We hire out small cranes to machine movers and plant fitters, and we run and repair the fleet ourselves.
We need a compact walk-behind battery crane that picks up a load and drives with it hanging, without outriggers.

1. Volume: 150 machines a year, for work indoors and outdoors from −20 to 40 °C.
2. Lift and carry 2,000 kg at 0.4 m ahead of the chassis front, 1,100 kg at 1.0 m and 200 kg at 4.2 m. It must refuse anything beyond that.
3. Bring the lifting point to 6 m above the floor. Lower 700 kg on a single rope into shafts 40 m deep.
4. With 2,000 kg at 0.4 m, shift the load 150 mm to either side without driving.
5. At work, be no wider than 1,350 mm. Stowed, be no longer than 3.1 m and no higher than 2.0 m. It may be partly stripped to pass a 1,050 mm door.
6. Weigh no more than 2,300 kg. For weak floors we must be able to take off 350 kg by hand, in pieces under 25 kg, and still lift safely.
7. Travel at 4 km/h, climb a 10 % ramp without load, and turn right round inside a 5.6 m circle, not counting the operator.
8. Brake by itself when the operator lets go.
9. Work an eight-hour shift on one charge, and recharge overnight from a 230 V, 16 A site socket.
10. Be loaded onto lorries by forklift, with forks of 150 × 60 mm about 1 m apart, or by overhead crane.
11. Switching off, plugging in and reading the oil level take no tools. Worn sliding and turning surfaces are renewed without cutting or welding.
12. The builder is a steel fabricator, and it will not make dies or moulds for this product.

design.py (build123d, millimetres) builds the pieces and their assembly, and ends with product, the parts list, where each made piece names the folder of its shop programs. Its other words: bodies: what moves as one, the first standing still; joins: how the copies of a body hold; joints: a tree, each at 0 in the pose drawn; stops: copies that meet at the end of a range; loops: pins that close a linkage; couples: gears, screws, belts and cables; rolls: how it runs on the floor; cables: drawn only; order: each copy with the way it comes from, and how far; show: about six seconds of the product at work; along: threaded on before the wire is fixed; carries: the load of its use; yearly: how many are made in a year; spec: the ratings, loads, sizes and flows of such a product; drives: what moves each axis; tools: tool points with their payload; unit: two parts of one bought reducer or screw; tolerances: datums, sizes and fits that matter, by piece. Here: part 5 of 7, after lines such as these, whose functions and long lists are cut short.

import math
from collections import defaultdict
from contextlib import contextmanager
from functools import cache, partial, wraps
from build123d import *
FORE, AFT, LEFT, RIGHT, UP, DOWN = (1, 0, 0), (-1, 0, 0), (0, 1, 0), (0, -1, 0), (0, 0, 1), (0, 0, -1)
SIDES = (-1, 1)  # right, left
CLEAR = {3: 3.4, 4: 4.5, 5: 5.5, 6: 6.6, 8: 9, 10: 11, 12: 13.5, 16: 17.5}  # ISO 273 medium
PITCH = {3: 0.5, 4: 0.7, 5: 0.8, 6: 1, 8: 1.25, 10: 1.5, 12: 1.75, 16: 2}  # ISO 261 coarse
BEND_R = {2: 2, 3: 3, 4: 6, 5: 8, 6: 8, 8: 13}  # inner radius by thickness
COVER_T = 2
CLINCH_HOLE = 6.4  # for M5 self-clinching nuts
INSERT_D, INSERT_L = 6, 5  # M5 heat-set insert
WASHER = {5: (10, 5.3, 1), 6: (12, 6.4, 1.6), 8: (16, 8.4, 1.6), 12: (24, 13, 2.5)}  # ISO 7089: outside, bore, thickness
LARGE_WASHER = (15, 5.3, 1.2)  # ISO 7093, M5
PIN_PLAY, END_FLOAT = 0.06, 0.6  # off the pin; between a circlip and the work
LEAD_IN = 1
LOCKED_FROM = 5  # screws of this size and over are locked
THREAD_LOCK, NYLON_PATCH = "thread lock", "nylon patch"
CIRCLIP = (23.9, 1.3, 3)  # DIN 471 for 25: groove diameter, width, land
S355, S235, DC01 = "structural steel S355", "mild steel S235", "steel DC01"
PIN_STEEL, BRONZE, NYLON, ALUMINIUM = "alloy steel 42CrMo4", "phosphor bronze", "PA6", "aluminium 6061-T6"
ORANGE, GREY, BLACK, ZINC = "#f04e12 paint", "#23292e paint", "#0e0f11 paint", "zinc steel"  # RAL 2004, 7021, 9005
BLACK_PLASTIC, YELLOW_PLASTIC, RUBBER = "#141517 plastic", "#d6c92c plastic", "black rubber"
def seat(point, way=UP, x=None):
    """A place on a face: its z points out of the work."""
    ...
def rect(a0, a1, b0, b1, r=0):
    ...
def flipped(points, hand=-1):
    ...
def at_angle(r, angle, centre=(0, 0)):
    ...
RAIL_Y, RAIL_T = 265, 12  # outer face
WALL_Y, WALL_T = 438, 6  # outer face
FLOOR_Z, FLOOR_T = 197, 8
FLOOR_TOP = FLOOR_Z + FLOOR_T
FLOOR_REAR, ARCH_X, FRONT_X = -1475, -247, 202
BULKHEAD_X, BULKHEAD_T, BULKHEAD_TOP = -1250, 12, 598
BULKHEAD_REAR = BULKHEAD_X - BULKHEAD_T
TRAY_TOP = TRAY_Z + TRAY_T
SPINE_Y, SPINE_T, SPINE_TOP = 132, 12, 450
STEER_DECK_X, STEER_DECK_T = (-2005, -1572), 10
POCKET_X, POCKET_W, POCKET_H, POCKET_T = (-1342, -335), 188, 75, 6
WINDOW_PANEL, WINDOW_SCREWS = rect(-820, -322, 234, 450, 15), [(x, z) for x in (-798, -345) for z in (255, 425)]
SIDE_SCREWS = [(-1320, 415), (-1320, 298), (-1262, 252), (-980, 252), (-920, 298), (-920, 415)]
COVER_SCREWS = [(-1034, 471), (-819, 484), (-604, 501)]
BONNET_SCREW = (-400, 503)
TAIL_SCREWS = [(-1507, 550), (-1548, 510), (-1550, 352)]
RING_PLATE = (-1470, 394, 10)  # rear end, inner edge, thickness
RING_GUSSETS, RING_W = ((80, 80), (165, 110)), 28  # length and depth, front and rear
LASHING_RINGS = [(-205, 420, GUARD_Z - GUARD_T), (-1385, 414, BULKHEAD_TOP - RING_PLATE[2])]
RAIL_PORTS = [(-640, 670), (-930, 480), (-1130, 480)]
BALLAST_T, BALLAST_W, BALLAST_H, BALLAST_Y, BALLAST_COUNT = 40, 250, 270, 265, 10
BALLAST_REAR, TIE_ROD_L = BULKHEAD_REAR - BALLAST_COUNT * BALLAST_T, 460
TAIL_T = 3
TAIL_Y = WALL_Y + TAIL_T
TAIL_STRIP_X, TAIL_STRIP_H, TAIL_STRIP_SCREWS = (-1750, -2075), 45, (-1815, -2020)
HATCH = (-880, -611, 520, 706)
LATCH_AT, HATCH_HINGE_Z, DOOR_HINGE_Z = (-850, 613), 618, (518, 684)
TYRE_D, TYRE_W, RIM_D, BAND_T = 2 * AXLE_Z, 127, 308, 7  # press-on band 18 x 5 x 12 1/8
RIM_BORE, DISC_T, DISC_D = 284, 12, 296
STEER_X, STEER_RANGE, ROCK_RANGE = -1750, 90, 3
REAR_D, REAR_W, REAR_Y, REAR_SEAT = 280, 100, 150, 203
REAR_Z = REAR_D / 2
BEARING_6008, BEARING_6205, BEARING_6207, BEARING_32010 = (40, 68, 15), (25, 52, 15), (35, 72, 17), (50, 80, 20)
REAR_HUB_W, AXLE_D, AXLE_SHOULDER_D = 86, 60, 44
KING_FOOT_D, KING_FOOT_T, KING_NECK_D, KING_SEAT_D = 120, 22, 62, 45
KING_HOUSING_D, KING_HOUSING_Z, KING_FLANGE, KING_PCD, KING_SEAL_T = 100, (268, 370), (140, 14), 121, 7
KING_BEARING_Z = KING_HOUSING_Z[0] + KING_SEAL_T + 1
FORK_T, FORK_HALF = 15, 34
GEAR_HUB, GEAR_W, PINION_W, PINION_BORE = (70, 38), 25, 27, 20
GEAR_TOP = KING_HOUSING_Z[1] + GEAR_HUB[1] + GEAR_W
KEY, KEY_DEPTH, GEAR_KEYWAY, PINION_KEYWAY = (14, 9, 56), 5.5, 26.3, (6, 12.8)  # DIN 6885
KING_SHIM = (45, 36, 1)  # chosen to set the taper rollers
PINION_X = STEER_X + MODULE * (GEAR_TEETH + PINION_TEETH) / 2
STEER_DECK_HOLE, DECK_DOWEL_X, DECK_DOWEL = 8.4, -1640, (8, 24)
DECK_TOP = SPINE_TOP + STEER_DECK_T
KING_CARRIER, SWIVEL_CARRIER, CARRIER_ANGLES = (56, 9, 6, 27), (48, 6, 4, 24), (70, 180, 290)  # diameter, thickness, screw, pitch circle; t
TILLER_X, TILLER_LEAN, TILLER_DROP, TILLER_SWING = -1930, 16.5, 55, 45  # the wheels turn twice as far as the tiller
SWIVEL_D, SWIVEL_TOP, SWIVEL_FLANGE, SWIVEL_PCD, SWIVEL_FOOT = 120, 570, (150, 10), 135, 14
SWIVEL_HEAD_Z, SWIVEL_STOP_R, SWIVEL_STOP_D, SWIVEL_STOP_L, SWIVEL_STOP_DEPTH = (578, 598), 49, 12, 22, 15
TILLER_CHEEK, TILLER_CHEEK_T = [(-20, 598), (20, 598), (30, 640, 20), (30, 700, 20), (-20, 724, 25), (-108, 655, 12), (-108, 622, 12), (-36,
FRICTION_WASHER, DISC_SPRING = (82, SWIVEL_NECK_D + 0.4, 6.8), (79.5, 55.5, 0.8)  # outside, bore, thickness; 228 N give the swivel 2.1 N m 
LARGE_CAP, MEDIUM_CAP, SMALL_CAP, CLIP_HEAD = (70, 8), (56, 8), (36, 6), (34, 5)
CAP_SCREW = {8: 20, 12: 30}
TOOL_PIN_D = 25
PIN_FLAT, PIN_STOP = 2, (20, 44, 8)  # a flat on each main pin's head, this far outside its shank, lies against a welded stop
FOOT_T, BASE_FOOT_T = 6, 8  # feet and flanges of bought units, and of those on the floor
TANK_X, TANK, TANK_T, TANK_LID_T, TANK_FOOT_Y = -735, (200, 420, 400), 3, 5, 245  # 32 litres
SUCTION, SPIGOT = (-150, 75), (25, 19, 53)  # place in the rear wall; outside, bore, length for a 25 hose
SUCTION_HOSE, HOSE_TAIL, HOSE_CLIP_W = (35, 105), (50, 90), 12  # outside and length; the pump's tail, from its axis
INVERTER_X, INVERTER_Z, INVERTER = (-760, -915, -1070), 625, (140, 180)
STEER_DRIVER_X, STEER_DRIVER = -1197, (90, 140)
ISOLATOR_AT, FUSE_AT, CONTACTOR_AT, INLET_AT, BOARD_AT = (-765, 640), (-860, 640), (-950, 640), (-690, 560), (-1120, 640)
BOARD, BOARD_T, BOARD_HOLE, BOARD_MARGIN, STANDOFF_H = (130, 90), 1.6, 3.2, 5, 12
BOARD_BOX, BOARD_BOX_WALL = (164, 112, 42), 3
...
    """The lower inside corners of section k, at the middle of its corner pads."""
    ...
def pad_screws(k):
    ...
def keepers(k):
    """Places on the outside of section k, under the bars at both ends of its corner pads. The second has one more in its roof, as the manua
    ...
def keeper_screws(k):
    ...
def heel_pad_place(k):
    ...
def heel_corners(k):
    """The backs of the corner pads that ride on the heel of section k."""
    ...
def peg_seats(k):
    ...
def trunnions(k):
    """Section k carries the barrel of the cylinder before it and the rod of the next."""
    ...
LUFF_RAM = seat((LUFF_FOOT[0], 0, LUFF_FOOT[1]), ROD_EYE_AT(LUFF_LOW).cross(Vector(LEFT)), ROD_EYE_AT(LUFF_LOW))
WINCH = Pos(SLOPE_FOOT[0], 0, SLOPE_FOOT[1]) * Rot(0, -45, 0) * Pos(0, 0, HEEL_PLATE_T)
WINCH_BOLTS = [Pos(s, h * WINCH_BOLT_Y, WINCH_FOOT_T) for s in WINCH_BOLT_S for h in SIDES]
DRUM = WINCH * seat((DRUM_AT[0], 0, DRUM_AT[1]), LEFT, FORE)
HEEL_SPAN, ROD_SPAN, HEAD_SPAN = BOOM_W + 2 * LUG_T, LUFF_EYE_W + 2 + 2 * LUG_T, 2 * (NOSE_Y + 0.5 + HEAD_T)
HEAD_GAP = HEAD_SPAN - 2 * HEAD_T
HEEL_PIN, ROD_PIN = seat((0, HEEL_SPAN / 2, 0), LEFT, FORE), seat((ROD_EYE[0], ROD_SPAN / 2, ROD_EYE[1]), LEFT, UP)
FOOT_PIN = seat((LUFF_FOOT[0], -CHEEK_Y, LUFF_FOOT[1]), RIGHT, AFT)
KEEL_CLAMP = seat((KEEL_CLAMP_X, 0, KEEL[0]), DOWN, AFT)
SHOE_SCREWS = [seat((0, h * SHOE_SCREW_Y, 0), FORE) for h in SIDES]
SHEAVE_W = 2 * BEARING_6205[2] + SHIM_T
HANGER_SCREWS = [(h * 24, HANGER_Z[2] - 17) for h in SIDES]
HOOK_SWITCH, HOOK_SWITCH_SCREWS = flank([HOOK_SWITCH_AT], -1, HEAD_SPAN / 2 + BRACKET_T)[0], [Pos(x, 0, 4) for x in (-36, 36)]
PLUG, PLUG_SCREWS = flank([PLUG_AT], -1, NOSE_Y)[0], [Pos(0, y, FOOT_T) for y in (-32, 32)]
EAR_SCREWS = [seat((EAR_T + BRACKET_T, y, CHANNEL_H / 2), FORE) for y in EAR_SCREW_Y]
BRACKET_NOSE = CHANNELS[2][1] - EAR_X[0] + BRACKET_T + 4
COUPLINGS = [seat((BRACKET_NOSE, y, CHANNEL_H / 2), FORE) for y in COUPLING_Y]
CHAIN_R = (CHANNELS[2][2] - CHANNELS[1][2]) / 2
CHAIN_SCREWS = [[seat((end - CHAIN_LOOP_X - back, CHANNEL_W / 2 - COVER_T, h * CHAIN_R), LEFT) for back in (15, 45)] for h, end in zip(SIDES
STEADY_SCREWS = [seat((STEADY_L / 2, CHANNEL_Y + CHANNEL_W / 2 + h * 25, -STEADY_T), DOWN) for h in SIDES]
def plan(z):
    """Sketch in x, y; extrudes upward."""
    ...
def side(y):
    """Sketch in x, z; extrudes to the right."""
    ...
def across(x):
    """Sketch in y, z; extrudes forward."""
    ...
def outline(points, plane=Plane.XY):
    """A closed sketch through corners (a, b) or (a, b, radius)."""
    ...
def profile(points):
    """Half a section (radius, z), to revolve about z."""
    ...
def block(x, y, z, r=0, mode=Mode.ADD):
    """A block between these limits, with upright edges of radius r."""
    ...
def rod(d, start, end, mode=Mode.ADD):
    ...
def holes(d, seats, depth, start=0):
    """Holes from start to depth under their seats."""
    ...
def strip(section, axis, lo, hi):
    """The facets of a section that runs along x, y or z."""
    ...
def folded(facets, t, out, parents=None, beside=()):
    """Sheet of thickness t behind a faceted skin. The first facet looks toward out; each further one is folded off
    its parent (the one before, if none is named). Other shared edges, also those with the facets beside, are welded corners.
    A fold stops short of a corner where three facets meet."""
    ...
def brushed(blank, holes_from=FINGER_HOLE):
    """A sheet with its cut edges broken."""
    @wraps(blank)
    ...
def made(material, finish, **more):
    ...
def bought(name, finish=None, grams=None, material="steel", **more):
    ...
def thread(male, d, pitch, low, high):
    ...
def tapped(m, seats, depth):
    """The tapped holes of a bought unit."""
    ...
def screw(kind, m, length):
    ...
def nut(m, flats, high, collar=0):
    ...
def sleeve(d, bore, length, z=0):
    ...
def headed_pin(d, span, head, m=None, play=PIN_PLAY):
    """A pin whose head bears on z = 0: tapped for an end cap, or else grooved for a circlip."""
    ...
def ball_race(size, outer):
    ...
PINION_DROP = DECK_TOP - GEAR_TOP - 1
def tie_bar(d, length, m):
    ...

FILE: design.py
@made(S355, ZINC)
def make_channel_hanger():
    low, arm, top = HANGER_Z
    web, inner = -HALF_W[0], CHANNEL_Y + CHANNEL_W + HANGER_T
    with BuildPart() as part:
        add(folded(strip([(web, top), (web, arm), (inner, arm), (inner, low)], "x", -HANGER_W / 2, HANGER_W / 2), HANGER_T, LEFT))
        holes(CLEAR[6], web_seats(0, HANGER_SCREWS, (-1,), HANGER_T), HANGER_T)
    return part.part


@made(S355, ZINC)
def make_hanger_gusset():
    """Its corners are cut back for both of the hanger's bends, which also lets the zinc drain."""
    low, arm, _ = HANGER_Z
    web, inner, relief = -HALF_W[0], CHANNEL_Y + CHANNEL_W + HANGER_T, BEND_R[HANGER_T] + 2
    with BuildPart() as part:
        extrude(outline([(inner, low + 8), (inner + 10, low + 8), (web - HANGER_TOE_L, HANGER_TOE_Z), (web, HANGER_TOE_Z), (web, arm - relief), (web - relief, arm), (inner + relief, arm), (inner, arm - relief)], across(0)),
                amount=HANGER_T / 2, both=True)
    return part.part


def channel_ear(k):
    web = -HALF_W[k]
    with BuildPart() as part:
        extrude(outline([(web, -36), (web, 2), (web - 30, CHANNEL_H, 10), (EAR_TIP, CHANNEL_H, 5), (EAR_TIP, 0, 5), (web - 45, -4, 10)], across(0)), amount=EAR_T)
        holes(8, EAR_SCREWS, EAR_T + BRACKET_T)
    return part.part


@made(S355, ORANGE)
def make_first_channel_ear():
    return channel_ear(1)


@made(S355, ORANGE)
def make_second_channel_ear():
    return channel_ear(2)


@made(S235, ZINC)
def make_channel_bracket():
    foot, nose, y = EAR_T + BRACKET_T, BRACKET_NOSE, CHANNEL_Y - BRACKET_T
    with BuildPart() as part:
        add(folded(strip([(foot, EAR_SCREW_Y[1] + 14), (foot, EAR_TIP - 4), (nose, EAR_TIP - 4), (nose, y), (nose - BRACKET_RETURN, y)], "z", 0, CHANNEL_H), BRACKET_T, FORE))
        holes(CLEAR[8], EAR_SCREWS, BRACKET_T)
        holes(COUPLING_D + 0.5, COUPLINGS, BRACKET_T)
        holes(7, flank([(nose - 17, z) for z in (10, CHANNEL_H - 10)], -1, -y), BRACKET_T)  # plug welds
    return part.part


@bought("flat-face hydraulic quick coupling ISO 16028 DN 6.3, 12 L/min, bulkhead type", "chrome", 90, threads=thread(True, COUPLING_D, 1.5, -18, 0))
def make_quick_coupling():
    with BuildPart() as part:
        revolve(profile([(0, -18), (COUPLING_D / 2, -18), (COUPLING_D / 2, 0), (9.5, 0), (9.5, 14), (12, 14), (12, 34), (10, 36), (0, 36)]), Axis.Z)
        extrude(outline([at_angle(12.5, a) for a in range(0, 360, 60)]), amount=8)
        holes(COUPLING_BORE, [Pos(0, 0, 36)], 54)
    return part.part


@bought("bulkhead nut M14 x 1.5", ZINC, 7, threads=thread(False, COUPLING_D, 1.5, 0, 6))
def make_coupling_nut():
    return nut(COUPLING_D, 19, 6)


@made(S355, ZINC)
def make_steady_bracket():
    y, top, low = CHANNEL_Y + CHANNEL_W + HANGER_T, -STEADY_T, 8 - (CHANNELS[2][2] - CHANNELS[1][2])
    with BuildPart() as part:
        add(folded([[(0, y, top), (STEADY_L, y, top), (STEADY_L, CHANNEL_Y, top, 4), (0, CHANNEL_Y, top, 4)],
                    [(0, y, top), (0, y, top - 21), (-STEADY_TAIL, y, low + 28), (-STEADY_TAIL, y, low), (-55, y, low), (STEADY_L, y, top - 37), (STEADY_L, y, top)]], HANGER_T, UP))
        holes(CLEAR[5], STEADY_SCREWS, 0, -HANGER_T)
    return part.part


@made(NYLON, "#26282b plastic")
def make_steady_block():
    """The channel above slides between its lips; its ends are ramps for that channel's tail."""
    (lip_w, lip_h), y = STEADY_LIP, (CHANNEL_Y - STEADY_PLAY, CHANNEL_Y + CHANNEL_W + STEADY_PLAY)
    toe, run = -STEADY_RAMP, STEADY_RAMP + lip_h
    with BuildPart() as part:
        extrude(outline([(0, -STEADY_T), (STEADY_L, -STEADY_T), (STEADY_L, toe), (STEADY_L - run, lip_h), (run, lip_h), (0, toe)], side(y[1] + lip_w)), amount=y[1] - y[0] + 2 * lip_w)
        block((0, STEADY_L), y, (-PAD_PLAY, lip_h), mode=Mode.SUBTRACT)
        holes(INSERT_D, STEADY_SCREWS, STEADY_T)
    return part.part


@made(NYLON, "#26282b plastic")
def make_channel_rest():
    toe, top = -STEADY_RAMP, -PAD_PLAY
    with BuildPart() as part:
        extrude(outline([(0, -STEADY_T), (STEADY_L, -STEADY_T), (STEADY_L, toe), (STEADY_L + toe - top, top), (top - toe, top), (0, toe)], side(CHANNEL_Y + CHANNEL_W / 2)), amount=REST_W / 2, both=True)
        holes(INSERT_D, STEADY_SCREWS, STEADY_T)
    return part.part


ENERGY_CHAIN = "energy chain 88 x 22 with two chambers, bend radius 45, and its steel end brackets"


def chain_run(band, screws, links):
    """The links within this band, with their chambers, the windows between their bars and the end bracket's bosses."""
    with BuildPart() as part:
        extrude(outline(band(CHAIN_H / 2, 0), side(0)), amount=CHAIN_W / 2, both=True)
        for y in (-1.5, CHAIN_W / 2 - 3):
            extrude(outline(band(CHAIN_H / 2 - 2, 1), side(y)), amount=CHAIN_W / 2 - 4.5, mode=Mode.SUBTRACT)
        with Locations(*links):
            Box(CHAIN_LINK / 2, CHAIN_W - 6, 4, mode=Mode.SUBTRACT)
        for s in screws:
            rod(14, s.position, (s * Pos(0, 0, -7)).position)
        holes(5, screws, 7)
    return part.part


@bought(ENERGY_CHAIN, BLACK_PLASTIC, 800, "PA6-GF30", threads=tapped(5, CHAIN_SCREWS[0], 7))
def make_energy_chain():
    r, end = CHAIN_R, CHAIN_ENDS[0] - CHAIN_LOOP_X
    loop = lambda radius: [at_angle(radius, 90 + 30 * k) for k in range(7)]
    band = lambda t, more: [(more - 0.1, r + t), *loop(r + t)[1:], (end + more, -r - t), (end + more, t - r), *loop(r - t)[:0:-1], (more - 0.1, r - t)]
    return chain_run(band, CHAIN_SCREWS[0], [(x, 0, CHAIN_H / 2 - r) for x in range(CHAIN_LINK, end - 60, CHAIN_LINK)])


@bought(ENERGY_CHAIN, BLACK_PLASTIC, 110, "PA6-GF30", threads=tapped(5, CHAIN_SCREWS[1], 7))
def make_energy_chain_end():
    r, end = CHAIN_R, CHAIN_ENDS[1] - CHAIN_LOOP_X
    return chain_run(lambda t, more: rect(-more, end + more, r - t, r + t), CHAIN_SCREWS[1], [(CHAIN_LINK, 0, r + CHAIN_H / 2)])


# ---- Nose and sheave head ----
@made(S355, ORANGE)
@brushed
def make_nose_plate():
    with BuildPart() as part:
        extrude(outline(NOSE, side(0)), amount=NOSE_T / 2, both=True)
        holes(TOOL_PIN_D, flank([*HEAD_PINS, LOAD_PIN], 1, NOSE_T), 2 * NOSE_T)
        holes(16, flank([(2336, 101)], 1, NOSE_T), 2 * NOSE_T)  # for the drop-down hook's catch
        holes(6, flank([(PLUG_AT[0], PLUG_AT[1] + s.position.Y) for s in PLUG_SCREWS], 1, NOSE_T), 2 * NOSE_T)
    return part.part


@made(S355, ORANGE)
@brushed
def make_head_cheek():
    with BuildPart() as part:
        extrude(outline(HEAD_CHEEK, side(0)), amount=HEAD_T / 2, both=True)
        through = lambda d, points: holes(d, flank(points, 1, HEAD_T), 2 * HEAD_T)
        through(TOOL_PIN_D, HEAD_PINS + SHEAVES)
        through(CLEAR[8], ROPE_GUARDS)
        through(LOCK_D + 0.5, [BECKET])
        through(14, CHAIN_HOLES)  # the chain of the limit switch's weight hooks in here from outside; they take no pin
        through(5, SWITCH_PLATE_SCREWS)
        through(5, [(HOOK_SWITCH_AT[0] + s.position.X, HOOK_SWITCH_AT[1]) for s in HOOK_SWITCH_SCREWS])
    return part.part


@made(PIN_STEEL, ZINC)
def make_head_pin():
    return headed_pin(TOOL_PIN_D, HEAD_SPAN, SMALL_CAP, 8)


@made(PIN_STEEL, ZINC)
def make_load_pin():
    return headed_pin(TOOL_PIN_D, 2 * NOSE_Y, SMALL_CAP, 8, PIN_PLAY / 3)


@made(S235, ZINC)
def make_rope_guard_bar():
    return tie_bar(GUARD_BAR_D, HEAD_GAP, 8)


@made(NYLON, "#1b1d22 plastic")
def make_sheave():
    r, w, d, width = SHEAVE_D / 2, SHEAVE_W / 2, BEARING_6205[1] - SHEAVE_PRESS, BEARING_6205[2]
    apex = SHEAVE_ROOT_D / 2 + GROOVE_R - GROOVE_R / math.sin(math.radians(GROOVE_FLARE))
    half = [(d / 2 - 3, w - width), (d / 2, w - width), (d / 2, w - LEAD_IN), (d / 2 + 0.6 * LEAD_IN, w), (r - 2, w), (r, w - 2), (r, (r - apex) * math.tan(math.radians(GROOVE_FLARE)))]
    with BuildPart() as part:
        revolve(profile([*half, (apex, 0, GROOVE_R), *flipped(half[::-1])]), Axis.Z)
    return part.part


@bought("shim ring DIN 988 25 x 32 x 2", "steel", 5)
def make_sheave_shim():
    return sleeve(32, TOOL_PIN_D + 0.1, SHIM_T)


@made(S235, ZINC)
def make_long_sheave_spacer():
    return sleeve(32, TOOL_PIN_D + 0.5, (HEAD_GAP - SHEAVE_W) / 2)


@made(S235, ZINC)
def make_short_sheave_spacer():
    return sleeve(32, TOOL_PIN_D + 0.5, (HEAD_GAP - SHIM_T) / 2 - SHEAVE_W)


@made(S235, ZINC)
def make_switch_plate():
    with BuildPart() as part:
        extrude(outline(SWITCH_PLATE, side(0)), amount=BRACKET_T)
        through = lambda d, points: holes(d, flank(points, 1, 0), BRACKET_T)
        through(54, SHEAVES[1:])
        through(CLEAR[5], SWITCH_PLATE_SCREWS)
        through(CLEAR[5], [(HOOK_SWITCH_AT[0] + s.position.X, HOOK_SWITCH_AT[1]) for s in HOOK_SWITCH_SCREWS])
    return part.part

@bought("anti-two-block limit switch with lever, 24 V", "#27406e plastic", 210, "PBT-GF30")
def make_hook_limit_switch():
    with BuildPart() as part:
        block((-44, 44), (-8, 8), (0, 4), 6)
        block((-28, 28), (-14, 14), (0, 24), 3)
        extrude(outline([(-26, -10), (-16, -10), (-16, -76), (46, -122, 4), (40, -130, 4), (-26, -82, 6)], plan(12)), amount=4)
        extrude(outline([(-4, -86), (-48, -95, 3), (-47, -105, 3), (-2, -101)], plan(12)), amount=4)
        rod(14, (*HOOK_LEVER_PIVOT, 0), (*HOOK_LEVER_PIVOT, 17))
        extrude(outline([at_angle(7.5, a, HOOK_LEVER_PIVOT) for a in range(0, 360, 60)], plan(17)), amount=5)
        holes(CLEAR[5], HOOK_SWITCH_SCREWS, 4)
    return part.part


@bought("heavy-duty connector, 10 poles, keyed, on an angled foot", "#8d9296 paint", 520, "aluminium A380")
def make_head_plug():
    body = lambda x0, x1, half, r=4: outline([(*tuple((Rot(0, 0, PLUG_ANGLE) * Pos(x, y - 42)).position)[:2], r) for x, y, _ in rect(x0, x1, -half, half)], plan(34))
    with BuildPart() as part:
        block((-12, 12), (-42, 42), (0, FOOT_T), 6)
        block((-10, 10), (-22, 22), (0, 38), 3)
        extrude(body(-55, 35, 34), amount=4)
        extrude(body(-110, -30, 21), amount=38)
        extrude(Pos(0, 0, 8) * body(-150, -105, 11, 3), amount=22)
        holes(CLEAR[6], PLUG_SCREWS, FOOT_T)
        holes(12, PLUG_SCREWS, 0, -80)
    return part.part


# ---- Screws, nuts and bearings ----
@bought("ISO7380 M5x8", ZINC)
def make_button_screw_m5x8_thread_lock():
    return screw("button", 5, 8)


@bought("ISO7380 M5x10", ZINC)
def make_button_screw_m5x10_thread_lock():
    return screw("button", 5, 10)


@bought("ISO7380 M5x10", ZINC)
def make_button_screw_m5x10_nylon_patch():
    return screw("button", 5, 10)


@bought("ISO7380 M5x12", ZINC)
def make_button_screw_m5x12_thread_lock():
    return screw("button", 5, 12)


@bought("ISO7380 M5x16", ZINC)
def make_button_screw_m5x16_nylon_patch():
    return screw("button", 5, 16)


@bought("ISO7380 M6x8", ZINC)
def make_button_screw_m6x8_thread_lock():
    return screw("button", 6, 8)


@bought("ISO7380 M6x10", ZINC)
def make_button_screw_m6x10_thread_lock():
    return screw("button", 6, 10)


@bought("ISO7380 M6x12", ZINC)
def make_button_screw_m6x12_thread_lock():
    return screw("button", 6, 12)


@bought("ISO7380 M6x16", ZINC)
def make_button_screw_m6x16_thread_lock():
    return screw("button", 6, 16)


@bought("ISO4762 M3x8", ZINC)
def make_cap_screw_m3x8():
    return screw("cap", 3, 8)


@bought("ISO4762 M6x16", ZINC)
def make_cap_screw_m6x16_thread_lock():
    return screw("cap", 6, 16)


@bought("ISO4762 M6x20", ZINC)
def make_cap_screw_m6x20_thread_lock():
    return screw("cap", 6, 20)


@bought("ISO4762 M8x12", ZINC)
def make_cap_screw_m8x12_thread_lock():
    return screw("cap", 8, 12)


@bought("ISO4762 M8x16", ZINC)
def make_cap_screw_m8x16_thread_lock():
    return screw("cap", 8, 16)


@bought("ISO4762 M8x20", ZINC)
def make_cap_screw_m8x20_thread_lock():
    return screw("cap", 8, 20)


@bought("ISO4762 M8x25", ZINC)
def make_cap_screw_m8x25_thread_lock():
    return screw("cap", 8, 25)


@bought("ISO4762 M8x35", ZINC)
def make_cap_screw_m8x35_thread_lock():
    return screw("cap", 8, 35)


@bought("ISO4762 M10x25", ZINC)
def make_cap_screw_m10x25_thread_lock():
    return screw("cap", 10, 25)


@bought("ISO4762 M10x50", ZINC)
def make_cap_screw_m10x50_thread_lock():
    return screw("cap", 10, 50)


@bought("ISO4762 M10x80", ZINC)
def make_cap_screw_m10x80_thread_lock():
    return screw("cap", 10, 80)


@bought("ISO4762 M12x20", ZINC)
def make_cap_screw_m12x20_thread_lock():
    return screw("cap", 12, 20)


@bought("ISO4762 M12x25", ZINC)
def make_cap_screw_m12x25_thread_lock():
    return screw("cap", 12, 25)


@bought("ISO4762 M12x45", ZINC)
def make_cap_screw_m12x45_thread_lock():
    return screw("cap", 12, 45)


@bought("ISO10642 M4x16", "stainless steel")
def make_countersunk_screw_m4x16():
    return screw("sunk", 4, 16)


@bought("ISO10642 M6x10", ZINC)
def make_countersunk_screw_m6x10_thread_lock():
    return screw("sunk", 6, 10)


@bought("ISO10642 M6x20", "stainless steel")
def make_countersunk_screw_m6x20_thread_lock():
    return screw("sunk", 6, 20)


@bought("ISO10642 M8x20", ZINC)
def make_countersunk_screw_m8x20_thread_lock():
    return screw("sunk", 8, 20)


@bought("ISO10642 M12x30", ZINC)
def make_countersunk_screw_m12x30_thread_lock():
    return screw("sunk", 12, 30)


@bought("ISO10642 M12x35", ZINC)
def make_countersunk_screw_m12x35_thread_lock():
    return screw("sunk", 12, 35)


@bought("ISO4017 M8x20", ZINC)
def make_hex_screw_m8x20_thread_lock():
    return screw("hex", 8, 20)


@bought("ISO4017 M12x30", ZINC)
def make_hex_screw_m12x30_thread_lock():
    return screw("hex", 12, 30)


@bought("ISO4017 M12x55", ZINC)
def make_hex_screw_m12x55_thread_lock():
    return screw("hex", 12, 55)


@bought("ISO7380 M5x8", ORANGE)
def make_painted_screw_m5x8_thread_lock():
    return screw("button", 5, 8)


@bought("ISO7380 M6x10", ORANGE)
def make_painted_screw_m6x10_thread_lock():
    return screw("button", 6, 10)


@bought("CLINCH M5")
def make_clinch_nut_m5():
    with BuildPart() as part:
        revolve(profile([(2.5, -0.9), (CLINCH_HOLE / 2, -0.9), (CLINCH_HOLE / 2, 0), (4.35, 0), (4.35, 2), (2.5, 2)]), Axis.Z)
    return part.part


@bought("INSERT M5x5")
def make_pad_insert_m5():
    return sleeve(INSERT_D, 5, INSERT_L, -INSERT_L)


@bought("ISO7089 M5", ZINC)
def make_washer_m5():
    return sleeve(*WASHER[5])


@bought("large washer ISO 7093 M5", ZINC, 1.5)
def make_large_washer_m5():
    return sleeve(*LARGE_WASHER)


@bought("ISO7089 M6", ZINC)
def make_washer_m6():
    return sleeve(*WASHER[6])


@bought("ISO7089 M8", ZINC)
def make_washer_m8():
    return sleeve(*WASHER[8])


@bought("ISO7089 M12", ZINC)
def make_washer_m12():
    return sleeve(*WASHER[12])


@bought("grease nipple DIN 71412 A M6", ZINC, 3, threads=thread(True, 6, PITCH[6], -5.5, 0))
def make_grease_nipple():
    with BuildPart() as part:
        revolve(profile([(1, -5.5), (3, -5.5), (3, 0), (2.4, 0), (2.4, 6), (3.25, 7.5), (3.25, 9), (2, 10.5), (1, 10.5)]), Axis.Z)
        extrude(outline([at_angle(7 / math.sqrt(3), a) for a in range(0, 360, 60)]), amount=3)
        holes(2, [Pos(0, 0, 3)], 3)
    return part.part


@bought("circlip DIN 471 25 x 1.2", "blackened steel", 2, "spring steel", flexible=True)
def make_circlip():
    with BuildPart() as part:
        revolve(profile(rect(CIRCLIP[0] / 2, 15, 0.05, 1.25)), Axis.Z)
        block((10, 18), (-1, 1), (0, 2), mode=Mode.SUBTRACT)
    return part.part


@bought(SHEAVE_BEARING, "steel", 55)
def make_bearing_6205_inner_ring():
    return ball_race(BEARING_6205, False)


@bought(SHEAVE_BEARING, "steel", 75)
def make_bearing_6205_outer_ring():
    return ball_race(BEARING_6205, True)


# ---- Where each copy lies, what it is joined to, and the order in which it goes in ----
PLACES, BODIES, JOINS, BENCHES = defaultdict(list), defaultdict(list), [], [[]]
HERE = Location()


def turned(place, way):
    return (place * Pos(way)).position - place.position


class Link:
    """One moving body, and the datum that its pieces are placed from."""

    def __init__(self, name, datum=HERE):
        self.name, self.datum = name, datum

    def at(self, *point):
        return (self.datum * Pos(*point)).position

    def way(self, way):
        return turned(self.datum, way)

    def add(self, piece, place=HERE):
        PLACES[piece].append(self.datum * place)
        BODIES[self.name].append(name := f"{piece}-{len(PLACES[piece])}")
        return name

    def put(self, piece, places=(HERE,), way=UP, travel=900, **joins):
        """Copies that go in together; joins name what each is welded, pressed or glued to."""
        names = [self.add(piece, place) for place in places]
        step(names, self.way(way), travel)
        for how, others in joins.items():
            JOINS.extend([name, other, how] for name in names for other in others)
        return names

    def push(self, piece, seats, travel=60, **joins):
        """Copies that each go in along their own axis."""
        return [name for s in seats for name in self.put(piece, [s], turned(s, UP), travel, **joins)]

    def screws(self, kind, m, length, seats, path=None, lock=THREAD_LOCK):
        ways = defaultdict(list)
        for s in seats:
            ways[tuple(round(v, 6) for v in turned(s, UP))].append(s)
        return [name for way, some in ways.items() for name in self.put(f"{kind} screw M{m}x{length}" + f" {lock}" * (m >= LOCKED_FROM), some, way, path or length + 5)]

    def washered(self, kind, m, length, seats):
        self.push(f"Washer M{m}", seats, 10)
        self.screws(kind, m, length, [s * Pos(0, 0, WASHER[m][2]) for s in seats])

    def large_washered(self, length, seats):
        self.push("Large washer M5", seats, 10)
        self.screws("Button", 5, length, [s * Pos(0, 0, LARGE_WASHER[2]) for s in seats])

    def capped_pin(self, pin, cap, head, m, place, span):
        names = self.push(pin, [place], span + 20)
        far = place * seat((0, 0, -span), DOWN)
        self.push(cap, [far], 20)
        self.screws("Countersunk", m, CAP_SCREW[m], [far * Pos(0, 0, head[1])])
        return names

    def pin_stop(self, place, d, on):
        self.push("Pin stop", [place * Pos(d / 2 + PIN_FLAT + 0.3, 0, 0)], 30, weld=on)

    def magnet(self, piece, carrier, length, place):
        with aside(piece.lower(), self.way(turned(place, UP)), 60):
            cap = self.push(piece, [place])
            self.push("Sensor magnet", [place * Pos(0, 0, carrier[1])], 10, glue=cap)
        self.screws("Countersunk", carrier[2], length, [place * s for s in carrier_screws(carrier, carrier[1])])

    def clipped_pin(self, pin, place, span, path=None):
        names = self.push(pin, [place], path or span + 15)
        self.push("Circlip", [place * seat((0, 0, -span - END_FLOAT), DOWN)], 15, snap=names)
        return names


def step(names, way, travel):
    BENCHES[-1].append({"put": names, "path": [list(v) for v in travel]} if isinstance(travel, list) else {"put": names, "from": list(way), "travel": travel})


@contextmanager
def aside(name, way=UP, travel=900):
    """A subassembly that is built on its own bench, and then goes in as one."""
    BENCHES.append([])
    yield
    steps = BENCHES.pop()
    BENCHES[-1].append({"group": name, "steps": steps})
    step([f"@{name}"], way, travel)


def bearing(name, inner, outer, place, way, housing=None):
    rings = [inner.add(f"{name} inner ring", inner.datum.inverse() * place), outer.add(f"{name} outer ring", outer.datum.inverse() * place)]
    step(rings, turned(place, way), 60)
    if housing:
        JOINS.append([rings[1], housing, "press"])


frame = Link("frame")
LEFT_RIGHT = dict(zip(SIDES, ("Right", "Left")))
HALF_TURN = {-1: Rot(0, 0, 180), 1: HERE}

# The frame is MAG-welded in a jig, from the middle outward; then the slew bushes' seats are finished in it.
floor = frame.put("Floor")
pockets = frame.put("Fork pocket", [Pos(x, 0, FLOOR_Z) for x in POCKET_X], DOWN, 200, weld=floor)
for pocket, x, turn in zip(pockets, (POCKET_X[0] + POCKET_W / 2, POCKET_X[1] - POCKET_W / 2), (1, -1)):
    frame.put("Pocket gusset", [Pos(x, h * (WALL_Y - 1.5 * WALL_T), FLOOR_Z) * HALF_TURN[turn] for h in SIDES], DOWN, 200, weld=[*floor, pocket])
bulkhead = frame.put("Bulkhead", weld=floor)
rails = {h: frame.put(f"{LEFT_RIGHT[h]} rail", weld=floor + bulkhead) for h in SIDES}
frame.put("Front plate", way=DOWN, weld=rails[-1] + rails[1])
tray = frame.put("Rear tray", way=AFT, weld=bulkhead)
spines = frame.put("Spine", [Pos(0, h * (SPINE_Y - SPINE_T / 2), 0) for h in SIDES], weld=tray + bulkhead)
frame.put("Gear guard", [Pos(x - h * 8, 0, 0) for x, h in zip(STEER_DECK_X, SIDES)], weld=spines + tray)
with aside("post housing"):
    post_housing = frame.put("Post housing", [SLEW])
    frame.put("Post collar", [Pos(SLEW_X, 0, COLLAR_Z)], DOWN, 100, weld=post_housing + spines + bulkhead)
tower = frame.put("Tower plate", weld=[*post_housing, *spines, *bulkhead, *rails[-1], *rails[1]])
frame.put("Deck packer", weld=tower)
slew_lug = frame.put("Slew lug", [Pos(*SLEW_ANCHOR, LEVER_Z)], FORE, 700, weld=rails[1] + bulkhead)
arches, walls, ring_plates = {}, {}, {}
for h in SIDES:
    out = Vector(TAIL_OUT.X, h * TAIL_OUT.Y, 0)
    start = Vector(TAIL_STRIP_X[0], h * tail_y(TAIL_STRIP_X[0]), TRAY_TOP + TAIL_STRIP_H / 2) - out * (TAIL_T + WALL_T / 2)
    frame.put("Tail strip", [seat(start, out, (-TAIL_OUT.Y, h * TAIL_OUT.X, 0))], weld=tray)
    arches[h] = frame.put("Arch plate", [Pos(ARCH_X, RAIL_Y if h > 0 else WALL_T - WALL_Y, FLOOR_TOP)], weld=floor + rails[h])
    walls[h] = frame.put("Side wall", [Pos(0, h * (WALL_Y - WALL_T / 2), 0)], (0, h, 0), 200, weld=floor + bulkhead + tray + arches[h])
    ring_plates[h] = frame.put("Ring plate", [Pos(0, h * (WALL_Y - WALL_T + RING_PLATE[1]) / 2, BULKHEAD_TOP)], weld=bulkhead + walls[h])
guard = frame.put("Mudguard", weld=[*rails[-1], *rails[1], *arches[-1], *arches[1]])
with aside("nose wall"):
    nose_wall = frame.put("Nose wall", weld=guard)
    frame.push("Clinch nut M5", [s * seat((0, 0, -COVER_T - TAIL_T), DOWN) for s in NOSE_SEATS], 10, press=nose_wall)
for h in SIDES:
    (front, rear), inward = (Pos(x, h * y, z) for x, y, z in LASHING_RINGS), -h * (RING_W + WALL_T) / 2
    lashing = frame.put("Lashing ring", [front], (0, h, 0), 200, weld=guard)
    frame.put("Front ring gusset", [Pos(ARCH_X - front.position.X, inward) * front], travel=[(10, 0, -120), (0, h * 200, 0)], weld=guard + arches[h] + lashing)
    lashing = frame.put("Lashing ring", [rear], travel=[(0, 0, -3), (20, 0, 0), (0, -h * 70, 0), (0, 0, 400)], weld=ring_plates[h])
    frame.put("Rear ring gusset", [Pos(BULKHEAD_REAR - rear.position.X, inward) * rear * HALF_TURN[-1]], travel=[(0, -h * 60, 0), (0, 0, 400)], weld=ring_plates[h] + bulkhead + lashing)
for h in SIDES:
    frame.push("Rail grommet", flank(RAIL_PORTS, h, RAIL_Y), 30, snap=rails[h])

# Two packs of ballast, each drawn against the bulkhead by a tie rod.
for h, front in zip(SIDES, BALLAST_SEATS):
    depth = BULKHEAD_X - BALLAST_REAR
    for k in range(BALLAST_COUNT):
        frame.put("Ballast plate", [Pos(BULKHEAD_REAR - (k + 0.5) * BALLAST_T, h * BALLAST_Y, TRAY_TOP) * HALF_TURN[h]])
    frame.put("Ballast tie rod", [front * Pos(0, 0, -depth / 2)], AFT)
    frame.push("Nut M16", [front, front * seat((0, 0, -depth), DOWN)], 40)
frame.put("Ballast switch", BALLAST_SWITCHES)
frame.screws("Button", 5, 12, BALLAST_SWITCH_SEATS)

# Front drives and twin wheels.
wheels = {h: Link(f"{LEFT_RIGHT[h].lower()} wheel", DRIVES[h]) for h in SIDES}
rotors = {h: Link(f"{LEFT_RIGHT[h].lower()} rotor", DRIVES[h]) for h in SIDES}
for h, wheel in wheels.items():
    fixed = [frame.add(piece, DRIVES[h]) for piece in ("Reducer case", "Traction motor", "Traction brake", "Traction encoder")]
    step([*fixed, wheel.add("Reducer hub"), wheel.add("Hub cap"), rotors[h].add("Traction rotor")], (0, h, 0), 500)
    frame.screws("Cap", 12, 25, [DRIVES[h] * s for s in DRIVE_BOLTS])
    hub_face = Pos(0, 0, HUB_FACE)
    for which, disc_z, ring_z, bolts, fasten in (("Inner", 0, -TYRE_W / 2, HUB_BOLTS, wheel.screws), ("Outer", DISC_T, 2 * DISC_T + TYRE_W / 2, TWIN_BOLTS, wheel.washered)):
        with aside(f"{which.lower()} {wheel.name}", (0, h, 0), 300):
            rim = wheel.put("Rim ring", [hub_face * Pos(0, 0, ring_z)])
            wheel.put(f"{which} wheel disc", [hub_face * Pos(0, 0, disc_z)], DOWN if disc_z else UP, 100, weld=rim)
            tyre = [wheel.add(piece, hub_face * Pos(0, 0, ring_z) * Rot(90 + 90 * h, 0, disc_z / 2)) for piece in ("Tyre band", "Front tyre")]
            step(tyre, wheel.way(UP), 200)
            JOINS.append([tyre[0], *rim, "press"])
        fasten("Hex", 12, 30, [hub_face * s for s in bolts])

# Kingpin, rocking axle and rear wheels.
KING = Pos(STEER_X, 0, 0)
kingpin, axle = Link("kingpin", KING), Link("rear axle", KING * Pos(0, 0, REAR_Z))
rear_wheels = {h: Link(f"{LEFT_RIGHT[h].lower()} rear wheel", axle.datum * seat((0, h * REAR_Y, 0), (0, h, 0), FORE)) for h in SIDES}
king_housing = frame.put("Kingpin housing", [KING], DOWN, 300)
frame.screws("Cap", 10, 25, [KING * s for s in KING_BOLTS])
bearing("Bearing 32010", kingpin, frame, KING * Pos(0, 0, KING_BEARING_Z), DOWN)
frame.put("Kingpin seal", [KING * Pos(0, 0, KING_HOUSING_Z[0])], DOWN, 60, press=king_housing)
with aside("kingpin", DOWN, 500):
    pin = kingpin.put("Kingpin")
    kingpin.put("Kingpin cheek", [Pos(h * (ROCKER_SPAN - FORK_T) / 2, 0, REAR_Z) for h in SIDES], DOWN, 100, weld=pin)
bearing("Bearing 32010", kingpin, frame, KING * seat((0, 0, KING_HOUSING_Z[1]), DOWN), DOWN)
kingpin.put("Kingpin key", [Pos(KING_SEAT_D / 2 - KEY_DEPTH, 0, KEY_Z)], FORE, 20)
kingpin.put("Steering gear", [Pos(0, 0, KING_HOUSING_Z[1])])
kingpin.put("Kingpin shim", [Pos(0, 0, GEAR_TOP - KING_SHIM[2])])
kingpin.magnet("Kingpin magnet carrier", KING_CARRIER, 20, Pos(0, 0, GEAR_TOP))
with aside("rear axle", DOWN, 400):
    axle.put("Rear axle", [beam := seat((0, 0, 0), LEFT, FORE)])
    axle.push("Grease nipple", [beam * AXLE_NIPPLE], 20)
    for h, wheel in rear_wheels.items():
        hub, (w, width) = axle.datum.inverse() * wheel.datum, (REAR_HUB_W / 2, BEARING_6207[2])
        with aside(wheel.name, (0, h, 0), 150):
            step([centre := wheel.add("Rear wheel centre"), wheel.add("Rear tyre")], UP, 100)
            bearing("Bearing 6207", axle, wheel, wheel.datum * Pos(0, 0, -w), DOWN, centre)
            axle.push("Wheel spacer", [hub * Pos(0, 0, width - w)], 100)
            bearing("Bearing 6207", axle, wheel, wheel.datum * Pos(0, 0, w - width), UP, centre)
        axle.push("Axle cap", [hub * Pos(0, 0, w)])
        axle.screws("Countersunk", 12, 30, [hub * Pos(0, 0, w + MEDIUM_CAP[1])])
kingpin.clipped_pin("Rocker pin", seat((-ROCKER_SPAN / 2, 0, REAR_Z), AFT), ROCKER_SPAN)

# The steering deck, with its gearmotor, both angle sensors and the tiller's swivel.
pinion, swivel, stem = Link("steering pinion", Pos(PINION_X, 0, DECK_TOP)), Link("tiller swivel", Pos(TILLER_X, 0, 0)), Link("tiller", STEM)
with aside("steering deck"):
    deck = frame.put("Steering deck")
    frame.push("Deck grommet", [DECK_PORT], 20, snap=deck)
    with aside("steering motor", travel=100):
        step([frame.add("Steering motor", pinion.datum), pinion.add("Steering motor shaft")], UP, 100)
        under = seat((0, 0, -PINION_DROP - PINION_W), DOWN)
        pinion.put("Steering pinion", [Pos(under.position)], DOWN, 60)
        pinion.push("Small cap", [under])
        pinion.screws("Countersunk", 8, 20, [under * Pos(0, 0, SMALL_CAP[1])])
    frame.screws("Cap", 8, 16, [pinion.datum * s for s in GEARMOTOR_SCREWS])
    frame.push("Angle sensor", STEER_SENSORS)
    frame.screws("Button", 5, 12, [sensor * s for sensor in STEER_SENSORS for s in SENSOR_SCREWS])
    with aside("tiller swivel", travel=100):
        housing = frame.put("Swivel housing", [swivel.datum])
        frame.put("Stop dowel", [swivel.datum * s * Pos(0, 0, -SWIVEL_STOP_DEPTH) for s in SWIVEL_STOPS], travel=30, press=housing)
        bearing("Bearing 6008", swivel, frame, swivel.datum * Pos(0, 0, SWIVEL_TOP - BEARING_6008[2]), UP)
        swivel.put("Friction washer", [Pos(0, 0, SWIVEL_TOP)], travel=30)
        swivel.put("Disc spring", [Pos(0, 0, SWIVEL_TOP + FRICTION_WASHER[2])], travel=30)
        with aside("tiller fork", travel=150):
            shaft = swivel.put("Swivel shaft")
            swivel.put("Tiller cheek", [Pos(0, h * (FORK_GAP + TILLER_CHEEK_T) / 2, 0) for h in SIDES], weld=shaft)
            swivel.put("Stop dowel", [Pos(SWIVEL_STOP_R, 0, SWIVEL_HEAD_Z[0] + SWIVEL_STOP_DEPTH - SWIVEL_STOP_L)], DOWN, 30, press=shaft)
            swivel.put("Tiller switch", [TILLER_SWITCH], travel=150)
            swivel.screws("Button", 5, 12, [TILLER_SWITCH * s for s in TILLER_SWITCH_SCREWS])
        swivel.put("Swivel spacer", [Pos(0, 0, DECK_TOP + SWIVEL_FOOT + BEARING_6008[2])], DOWN, 120)
        under = seat((0, 0, DECK_TOP + SWIVEL_FOOT), DOWN, FORE)
        bearing("Bearing 6008", swivel, frame, swivel.datum * Pos(under.position), DOWN)
        swivel.magnet("Tiller magnet carrier", SWIVEL_CARRIER, 16, under)
    frame.screws("Cap", 6, 16, [swivel.datum * s for s in SWIVEL_SCREWS])
frame.washered("Cap", 6, 20, STEER_DECK_SEATS)
frame.put("Deck dowel", [s * Pos(0, 0, -DECK_DOWEL[1]) for s in DECK_DOWELS], travel=40, press=deck)

# The column is welded in a jig, and its heel tube and luff bosses are bored in line; then it is painted, bushed and lowered into the frame.
column = Link("column")
frame.push("Slew bush", [SLEW * Pos(0, 0, POST_HOUSING_Z[1])], 100, press=post_housing)
frame.put("Slew bush", [SLEW * seat((0, 0, POST_HOUSING_Z[0]), DOWN)], travel=[(0, 0, -62), (500, 0, 0), (0, 0, 600)], press=post_housing)
frame.put("Lug bush", [Pos(*SLEW_ANCHOR, LEVER_Z)], travel=[(0, 0, 120), (300, 0, 0), (0, 0, 600)], press=slew_lug)
frame.put("Grease nipple", [SLEW * POST_NIPPLE], travel=[(-70, 0, 0), (0, 0, 400)])
frame.put("Slew limit switch", SLEW_SWITCHES)
frame.screws("Button", 5, 12, SWITCH_SEATS)
frame.put("Toe pad")
frame.put("Pad sleeve", TOE_SEATS, travel=30)
frame.screws("Cap", 6, 20, TOE_SEATS)
with aside("column"):
    base = column.put("Column base")
    post = column.put("Slew post", [SLEW], DOWN, weld=base)
    doublers = column.put("Post doubler", [Pos(SLEW_X, 0, BASE_TOP) * HALF_TURN[h] for h in SIDES], weld=base + post)
    cheeks = {h: column.put(f"{LEFT_RIGHT[h]} column cheek", weld=base + post + doublers) for h in SIDES}
    both_cheeks = cheeks[-1] + cheeks[1]
    column.put("Column web", [WEB], AFT, weld=both_cheeks)
    column.put("Column tie", way=FORE, weld=both_cheeks + base)
    tube = column.put("Heel tube", flank([HEEL], 1, 0), LEFT, 250, weld=both_cheeks)
    for h in SIDES:
        column.push("Luff boss", flank([LUFF_FOOT], h, CHEEK_Y), 100, weld=cheeks[h])
    column.pin_stop(FOOT_PIN, LUFF_PIN_D, cheeks[-1])
    plate = column.put("Valve plate", way=LEFT, weld=cheeks[1])
    column.push("Short cover post", flank(POD_POSTS, -1, CHEEK_Y), weld=cheeks[-1])
    column.push("Long cover post", flank(HOOD_POSTS, 1, CHEEK_Y + VALVE_PLATE_T), weld=plate)
    column.push("Heel bush", [s for h in SIDES for s in flank([HEEL], h, CHEEK_Y)], press=tube)
    column.push("Grease nipple", [flank([HEEL], 1, 0)[0] * HEEL_NIPPLE], 20)
column.put("Slew lever", [SLEW], travel=[(0, 0, -DOG_L - 4), (600, 0, 0), (0, 0, 600)])
column.screws("Cap", 12, 45, [SLEW * s for s in LEVER_SCREWS])
RAM = seat((*SLEW_ANCHOR, LEVER_Z + LEVER_T / 2), UP, Vector(LEVER_PIN) - Vector(SLEW_ANCHOR))
slew_barrel, slew_rod = Link("slew barrel", RAM), Link("slew rod", RAM)
step([slew_barrel.add("Slew cylinder barrel"), slew_rod.add("Slew cylinder rod")], FORE, [(300, 0, 0), (0, 0, 600)])
for link, x in ((frame, 0), (column, SLEW_LENGTHS[1])):
    link.clipped_pin("Clevis pin", RAM * Pos(x, 0, CLEVIS_SPAN / 2), CLEVIS_SPAN, [(0, 0, 120), (300, 0, 0), (0, 0, 600)])

# Power pack, battery and electrics.
with aside("power pack", travel=[(0, 0, 200), (90, 0, 0), (0, 0, 700)]):
    pump = ON_FLOOR["Pump"][0]
    frame.put("Pump motor", [pump])
    frame.put("Gear pump", [pump], RIGHT, 60)
    frame.screws("Cap", 8, 25, [pump * s for s in PUMP_SCREWS])
frame.screws("Cap", 8, 16, [pump * s for s in PUMP_FEET], [(0, 0, 300), (100, 0, 0), (0, 0, 600)])
with aside("suction hose", FORE, 60):
    inlet = pump * seat((HOSE_TAIL[0] + 4, *SUCTION), FORE, UP)
    hose = frame.push("Suction hose", [inlet], press=["Gear pump-1", "Suction spigot-1"])  # stretched over both tails
    for z, way in ((16, AFT), (SUCTION_HOSE[1] - 16, FORE)):
        frame.put("Hose clip", [inlet * Pos(0, 0, z)], way, 40, clamp=hose)
# The tank is lowered ahead of its place, and slid back into the hose.
with aside("tank", travel=[(50, 0, 0), (0, 0, 900)]):
    tank = ON_FLOOR["Tank"][0]
    tank_shell = frame.put("Tank shell", [tank])
    back = frame.put("Tank back", [tank], AFT, weld=tank_shell)
    frame.push("Suction spigot", [tank * seat((TANK_T + 5 - TANK[0] / 2, *SUCTION), AFT)], weld=back)
    frame.put("Tank base", [tank], DOWN, weld=tank_shell + back)
    fittings = [("Return filter", tank * FILTER, FILTER_SCREWS), ("Filler breather", tank * BREATHER, BREATHER_SCREWS)]
    with aside("tank lid"):
        lid = frame.put("Tank lid", [tank], weld=tank_shell + back)
        frame.put("Tank boss", [place * s * Pos(0, 0, -FOOT_T - TANK_LID_T) for _, place, screws in fittings for s in screws], DOWN, 40, weld=lid)
    frame.push("Level eye", [tank * LEVEL_EYE], 20, snap=tank_shell)
    for piece, place, screws in fittings:
        frame.put(piece, [place], travel=300)
        frame.screws("Cap", 8, 20, [place * s for s in screws])
frame.screws("Cap", 8, 16, [tank * s for s in TANK_FEET])
frame.push("Drain plug", [tank * DRAIN], 30)
for piece in ("Battery", "Charger"):
    place, feet = ON_FLOOR[piece]
    frame.put(piece, [place])
    frame.screws("Cap", 8, 16, [place * s for s in feet])
for piece, _, place, feet in ON_RAILS:
    frame.push(piece, [place], 300)
    frame.screws("Cap", 6, 16, [place * s for s in feet])
frame.push("Earth lug", [EARTH], 30)
frame.washered("Button", 6, 12, [EARTH * Pos(0, 0, 0.8)])
frame.push("Steering fuse", [on_rail(1, STEER_DRIVER_X, INVERTER_Z) * STEER_FUSE], 30)
frame.push("Charger fuse", [on_rail(-1, *ISOLATOR_AT) * CHARGER_FUSE], 30)
frame.push("Stop board", [BOARD_PLACE * Pos(0, 0, STANDOFF_H)], 300)
frame.screws("Cap", 3, 8, [BOARD_PLACE * s for s in corners(BOARD, BOARD_MARGIN, STANDOFF_H + BOARD_T)])
frame.push("Board box lid", [BOARD_PLACE], 200)
frame.screws("Cap", 3, 8, [BOARD_PLACE * s * Pos(0, 0, BOARD_BOX_WALL) for s in BOARD_LID_SCREWS])

# Tail, panels and covers.
with aside("tail", AFT):
    roof = frame.put("Tail roof")
    for h in SIDES:
        flank_plate = frame.put(f"{LEFT_RIGHT[h]} tail side", way=(0, h, 0), weld=roof)
        frame.put(f"{LEFT_RIGHT[h]} tail skirt", way=(0, h, 0), weld=flank_plate)
frame.put("Motor lid")
frame.screws("Button", 6, 10, LID_SEATS)

for h in SIDES:
    frame.screws("Button", 6, 10, [*flank(TAIL_SCREWS, h, TAIL_Y), *TAIL_SEATS[h]])
    for panel, points in (("Side panel", SIDE_SCREWS), ("Window panel", WINDOW_SCREWS)):
        frame.put(panel, [Pos(0, h * (WALL_Y + COVER_T / 2), 0)], (0, h, 0), 100)
        frame.screws("Button", 6, 8, flank(points, h))
    frame.put("Door catch", [CATCHES[h]])
    frame.screws("Button", 5, 12, [CATCHES[h] * s for s in CATCH_SCREWS])


def clinch(link, seats, sheet):
    """Self-clinching nuts behind these seats on a cover's face."""
    link.push("Clinch nut M5", [s * seat((0, 0, -COVER_T), DOWN) for s in seats], 10, press=sheet)


def hang(door, hinges):
    for hinge in hinges:
        step([frame.add("Hinge fixed leaf", hinge), door.add("Hinge moving leaf", hinge)], turned(hinge, UP), 60)
    frame.screws("Button", 5, 12, leaf_seats(hinges, 1))
    door.screws("Button", 5, 12, leaf_seats(hinges, -1))


def fit_handle(link, handle):
    link.put("Handle", [handle], travel=60)
    link.screws("Button", 6, 16, handle_seats(handle))


hatch, latch = Link("charge door"), Link("door latch")
with aside("middle cover", travel=[(130, 0, 0), (0, 0, 900)]):
    middle = frame.put("Middle cover")
    frame.put("Door stop", [Pos(HATCH[0], COVER_T - WALL_Y, LATCH_AT[1] + 55)], LEFT, 100, weld=middle)
    clinch(frame, leaf_seats([*DOOR_HINGES[-1], *DOOR_HINGES[1], HATCH_HINGE], 1, 0), middle)
    with aside("charge door", RIGHT, 200):
        door = hatch.put("Charge door", way=RIGHT)
        clinch(hatch, leaf_seats([HATCH_HINGE], -1, 0), door)
        step([hatch.add("Latch housing", LATCH), latch.add("Latch knob", LATCH)], RIGHT, 60)
        hatch.push("Latch nut", [LATCH * seat((0, 0, -COVER_T), DOWN)], 30)
    hang(hatch, [HATCH_HINGE])
    latch.put("Latch tongue", [LATCH], LEFT, 30)
    latch.screws("Button", 5, 8, [LATCH * LATCH_SCREW])
for h in SIDES:
    frame.washered("Button", 6, 10, flank(COVER_SCREWS, h))
frame.screws("Button", 6, 12, DECK_SEATS)
doors = {h: Link(f"{LEFT_RIGHT[h].lower()} rear door") for h in SIDES}
for h, link in doors.items():
    with aside(link.name, (0, h, 0), 700):
        door = link.put(f"{LEFT_RIGHT[h]} rear door")
        clinch(link, leaf_seats(DOOR_HINGES[h], -1, 0), door)
        fit_handle(link, DOOR_HANDLES[h])
    hang(link, DOOR_HINGES[h])
with aside("bonnet"):
    bonnet = frame.put("Bonnet top")
    for h in SIDES:
        frame.put(f"{LEFT_RIGHT[h]} bonnet side", way=(0, h, 0), weld=bonnet)
    fit_handle(frame, BONNET_HANDLE)
frame.screws("Painted", 5, 8, NOSE_SEATS)
frame.screws("Painted", 6, 10, [s for h in SIDES for s in flank([BONNET_SCREW], h)])

# The luff cylinder, and what the column carries.
column.put("Slew cam", travel=100)
column.washered("Button", 6, 16, CAM_SEATS)
column.push("Hose clamp", [WEB * WEB_CLAMP], 300)
column.screws("Button", 5, 10, [WEB * WEB_CLAMP * s for s in HOSE_CLAMP_SCREWS])
luff_barrel, luff_rod = Link("luff barrel", LUFF_RAM), Link("luff rod", LUFF_RAM)
step([luff_barrel.add("Luff cylinder barrel"), luff_rod.add("Luff cylinder rod")], UP, [(600, 0, 0), (0, 0, 600)])
column.capped_pin("Luff foot pin", "Medium cap", MEDIUM_CAP, 12, FOOT_PIN, 2 * CHEEK_Y)
for h in SIDES:
    column.push("Cheek grommet", flank([HOSE_PORT], h, CHEEK_Y), 30, snap=cheeks[h])
column.push("Crane controller", [CONTROLLER_PLACE], 200)
column.screws("Cap", 6, 16, [CONTROLLER_PLACE * s for s in corners(CONTROLLER, 9)])
column.push("Valve bank", [VALVE_PLACE], 200)
column.screws("Cap", 8, 25, [VALVE_PLACE * s for s in corners(VALVE, 11)])
column.put("Controller cover", way=RIGHT, travel=200)
with aside("valve cover", LEFT, 250):
    column.put("Valve cover")
    for piece, place in (("Emergency stop button", STOP_PLACE), ("Key switch", KEY_SWITCH)):
        column.push(piece, [place])
        column.push("Stop button nut", [place * seat((0, 0, -COVER_T), DOWN)], 50)
column.screws("Painted", 6, 10, [*flank(POD_POSTS, -1, POD_Y), *flank(HOOD_POSTS, 1, HOOD_Y)])
with aside("stack light", RIGHT, 200):
    column.put("Light bracket")
    light = Pos(*LIGHT_AT, LIGHT_Z)
    tiers = ("Green lens", "Amber lens", "Red lens", "Stack light cap")
    step([column.add("Stack light base", light), *(column.add(piece, light * Pos(0, 0, LIGHT_FOOT + k * LIGHT_TIER)) for k, piece in enumerate(tiers))], UP, 100)
    column.screws("Button", 5, 16, [light * s * Pos(0, 0, BRACKET_T) for s in LIGHT_SCREWS], lock=NYLON_PATCH)
column.screws("Button", 6, 12, LIGHT_BRACKET_SEATS)
column.push("Column level", [CLAMP_PLACE], 30)
column.screws("Button", 5, 12, [CLAMP_PLACE * s for s in CLAMP_SCREWS])

# The boom is nested on a stand from the inside out, each section with its cylinder and pads.
tubes = [Link(name, BOOM) for name in ("boom", "first extension", "second extension", "manual extension")]
boom, first, second, third = tubes
ALONG = boom.way(FORE)


def weld_section(k):
    link, name = tubes[k], SECTIONS[k].capitalize()
    lower = link.put(f"{name} lower shell")
    upper = link.put(f"{name} upper shell", weld=lower)
    if k > 0:
        link.push("Pad peg", peg_seats(k), 20, weld=upper)
    if k < 3:
        link.put(f"{name} cradle", [Pos(mouth(k, KEEL[k]) - 24 - CRADLE_T, 0, KEEL[k])], DOWN, 100, weld=lower)
    if 0 < k < 3:
        link.put(f"{name} channel ear", [Pos(EAR_X[k - 1], 0, CHANNELS[2 * k][2])], RIGHT, 100, weld=(lower, upper)[k - 1])
    return lower, upper


def lay_pads(k):
    """Section k's heel pads, and the mouth pads, shims and keepers that go in with it."""
    link, outer, name, raised = tubes[k], tubes[k - 1], SECTIONS[k - 1].capitalize(), Pos(0, 0, PAD_SHIM)
    pucks = web_seats(k, [(PUCK_AT[k], SIDE_PAD_Z)])
    link.push("Pad shim ring", [*(heel_pad_place(k) * Pos(0, h * SPIGOT_Y, 0) for h in SIDES), *pucks], 20)
    link.push(f"{SECTIONS[k].capitalize()} heel pad", [heel_pad_place(k) * raised], 20)
    link.push("Side puck", [s * raised for s in pucks], 20)
    link.push("Heel corner pad", heel_corners(k), 40)
    inside, behind = Pos(0, 0, -BOOM_T), Pos(0, 0, -BOOM_T - PAD_SHIM)
    kinds = ((f"{name} mouth pad", f"{name} pad shim"), *2 * [("Side pad", "Side pad shim")])
    for n, ((piece, shim), place) in enumerate(zip(kinds, mouth_pads(k - 1))):
        with aside(f"{outer.name} pad {n + 1}", outer.way(turned(place, UP)), 40):
            pad = outer.push(piece, [place * behind])
            outer.put("Pad insert M5", [s * behind for s in pad_screws(k - 1)[2 * n:2 * n + 2]], turned(place, UP), 15, press=pad)
        outer.push(shim, [place * inside], 20)
    outer.push("Mouth corner pad", mouth_corners(k - 1), 40)
    outer.push(f"{name} pad keeper", [s * inside for s in keepers(k - 1)], 20)


def screw_pads(k):
    tubes[k].large_washered(12, pad_screws(k)[:2])
    tubes[k].screws("Button", 5, 10, pad_screws(k)[2:])
    tubes[k].screws("Countersunk", 6, 10, keeper_screws(k))


def fit_trunnions(link, seats):
    link.push("Trunnion", seats, 25)
    link.screws("Countersunk", 12, 35, [s * Pos(0, 0, TRUNNION_HEAD[1]) for s in seats])


def fit_ram(k):
    name = SECTIONS[k + 1].capitalize()
    step([tubes[k + 1].add(f"{name} cylinder barrel", Pos(RAM_COLLAR[k], 0, RAM_Z[k])), tubes[k].add(f"{name} cylinder rod", Pos(RAM_FOOT[k], 0, RAM_Z[k]))], -ALONG, 2000)
    fit_trunnions(tubes[k + 1], trunnions(k + 1)[::2] if k == 0 else trunnions(2))


with aside("boom", boom.way(UP), 900):
    base_lower, base_upper = weld_section(0)
    boom.put("Heel plate", [WINCH], weld=base_lower + base_upper)
    lugs = {h: boom.put("Heel lug", [Pos(0, h * (HALF_W[0] + LUG_T / 2), 0)], (0, h, 0), 100, weld=base_lower) for h in SIDES}
    boom.pin_stop(HEEL_PIN, HEEL_PIN_D, lugs[1])
    doubler = boom.put("Keel doubler", way=DOWN, weld=base_lower)
    lugs = boom.put("Rod lug", [Pos(0, h * (ROD_SPAN - LUG_T) / 2, 0) for h in SIDES], DOWN, weld=doubler)
    boom.pin_stop(ROD_PIN, LUFF_PIN_D, lugs[1:])
    boom.put("Anchor lug", [Pos(ANCHOR_AT[0], ANCHOR_Y + h * (ANCHOR_GAP + ANCHOR_T) / 2, ANCHOR_AT[1]) for h in SIDES], weld=base_upper)
    boom.put("Lifting eye", [Pos(LIFTING_EYE_X, 0, ROOF[0])], weld=base_upper)
    boom.push("Hose clamp", [KEEL_CLAMP])
    boom.screws("Button", 5, 10, [KEEL_CLAMP * s for s in HOSE_CLAMP_SCREWS])
    with aside("first extension", ALONG, 2100):
        weld_section(1)
        with aside("second extension", ALONG, 2100):
            weld_section(2)
            with aside("manual extension", ALONG, 1500):
                lower, upper = weld_section(3)
                noses = third.put("Nose plate", [Pos(0, h * (NOSE_Y - NOSE_T / 2), 0) for h in SIDES], FORE, 200, weld=lower + upper)
                third.push("Reel wire post", flank([REEL_POST], 1, NOSE_Y), weld=noses[1:])
                stop = Pos(keepers(2)[2].position.X - KEEPER_L - BUFFER_L - STROKES[2], 0, ROOF[3])
                third.put("Stop buffer", [stop], glue=third.put("Extension stop", [stop], weld=upper))
                lay_pads(3)
            screw_pads(2)
            fit_ram(1)
            lay_pads(2)
        screw_pads(1)
        fit_trunnions(first, trunnions(1)[1::2])
        fit_ram(0)
        lay_pads(1)
    screw_pads(0)
    fit_trunnions(boom, trunnions(0))
    for link, piece, x, z in zip(tubes[1:], ("Barrel hanger", "Barrel shoe"), RAM_COLLAR, RAM_Z):
        link.put(piece, [Pos(x + RAM_L, 0, z)], FORE, 450)
        link.washered("Cap", 8, 35, [Pos(x + RAM_L + SHOE_T, 0, z) * s for s in SHOE_SCREWS])
boom.capped_pin("Heel pin", "Large cap", LARGE_CAP, 12, HEEL_PIN, HEEL_SPAN)
boom.capped_pin("Luff rod pin", "Medium cap", MEDIUM_CAP, 12, ROD_PIN, ROD_SPAN)
LOCK = seat((LOCK_AT[0], HALF_W[2], LOCK_AT[1]), LEFT, UP)
lock, linch = Link("lock pin", BOOM * LOCK), Link("linch pin", BOOM * LOCK * Pos(0, 0, -2 * HALF_W[2] - 11))
with aside("lock pin", LEFT, 200):
    lock.push("Lock pin handle", [seat((-35, 0, LOCK_HANDLE_Z), FORE)], 80, press=lock.put("Lock pin"))
linch.put("Linch pin", way=FORE, travel=45)

# Winch and the other fittings of the base section.
drum = Link("winch drum", BOOM * DRUM)
step([*(boom.add(piece, WINCH) for piece in ("Winch frame", "Winch end cover", "Roller spring case")), boom.add("Winch motor", DRUM), drum.add("Winch drum"), drum.add("Winch rope")],
     boom.way(turned(WINCH, UP)), 300)
boom.screws("Cap", 12, 20, [WINCH * s for s in WINCH_BOLTS])
ANCHOR = flank([ANCHOR_AT], -1, -ANCHOR_Y + ANCHOR_GAP / 2 + ANCHOR_T)[0]
THIMBLE = Pos(ANCHOR_AT[0], ANCHOR_Y, ANCHOR_AT[1]) * Rot(0, 12, 0)
boom.put("Rope thimble", [THIMBLE], travel=100)
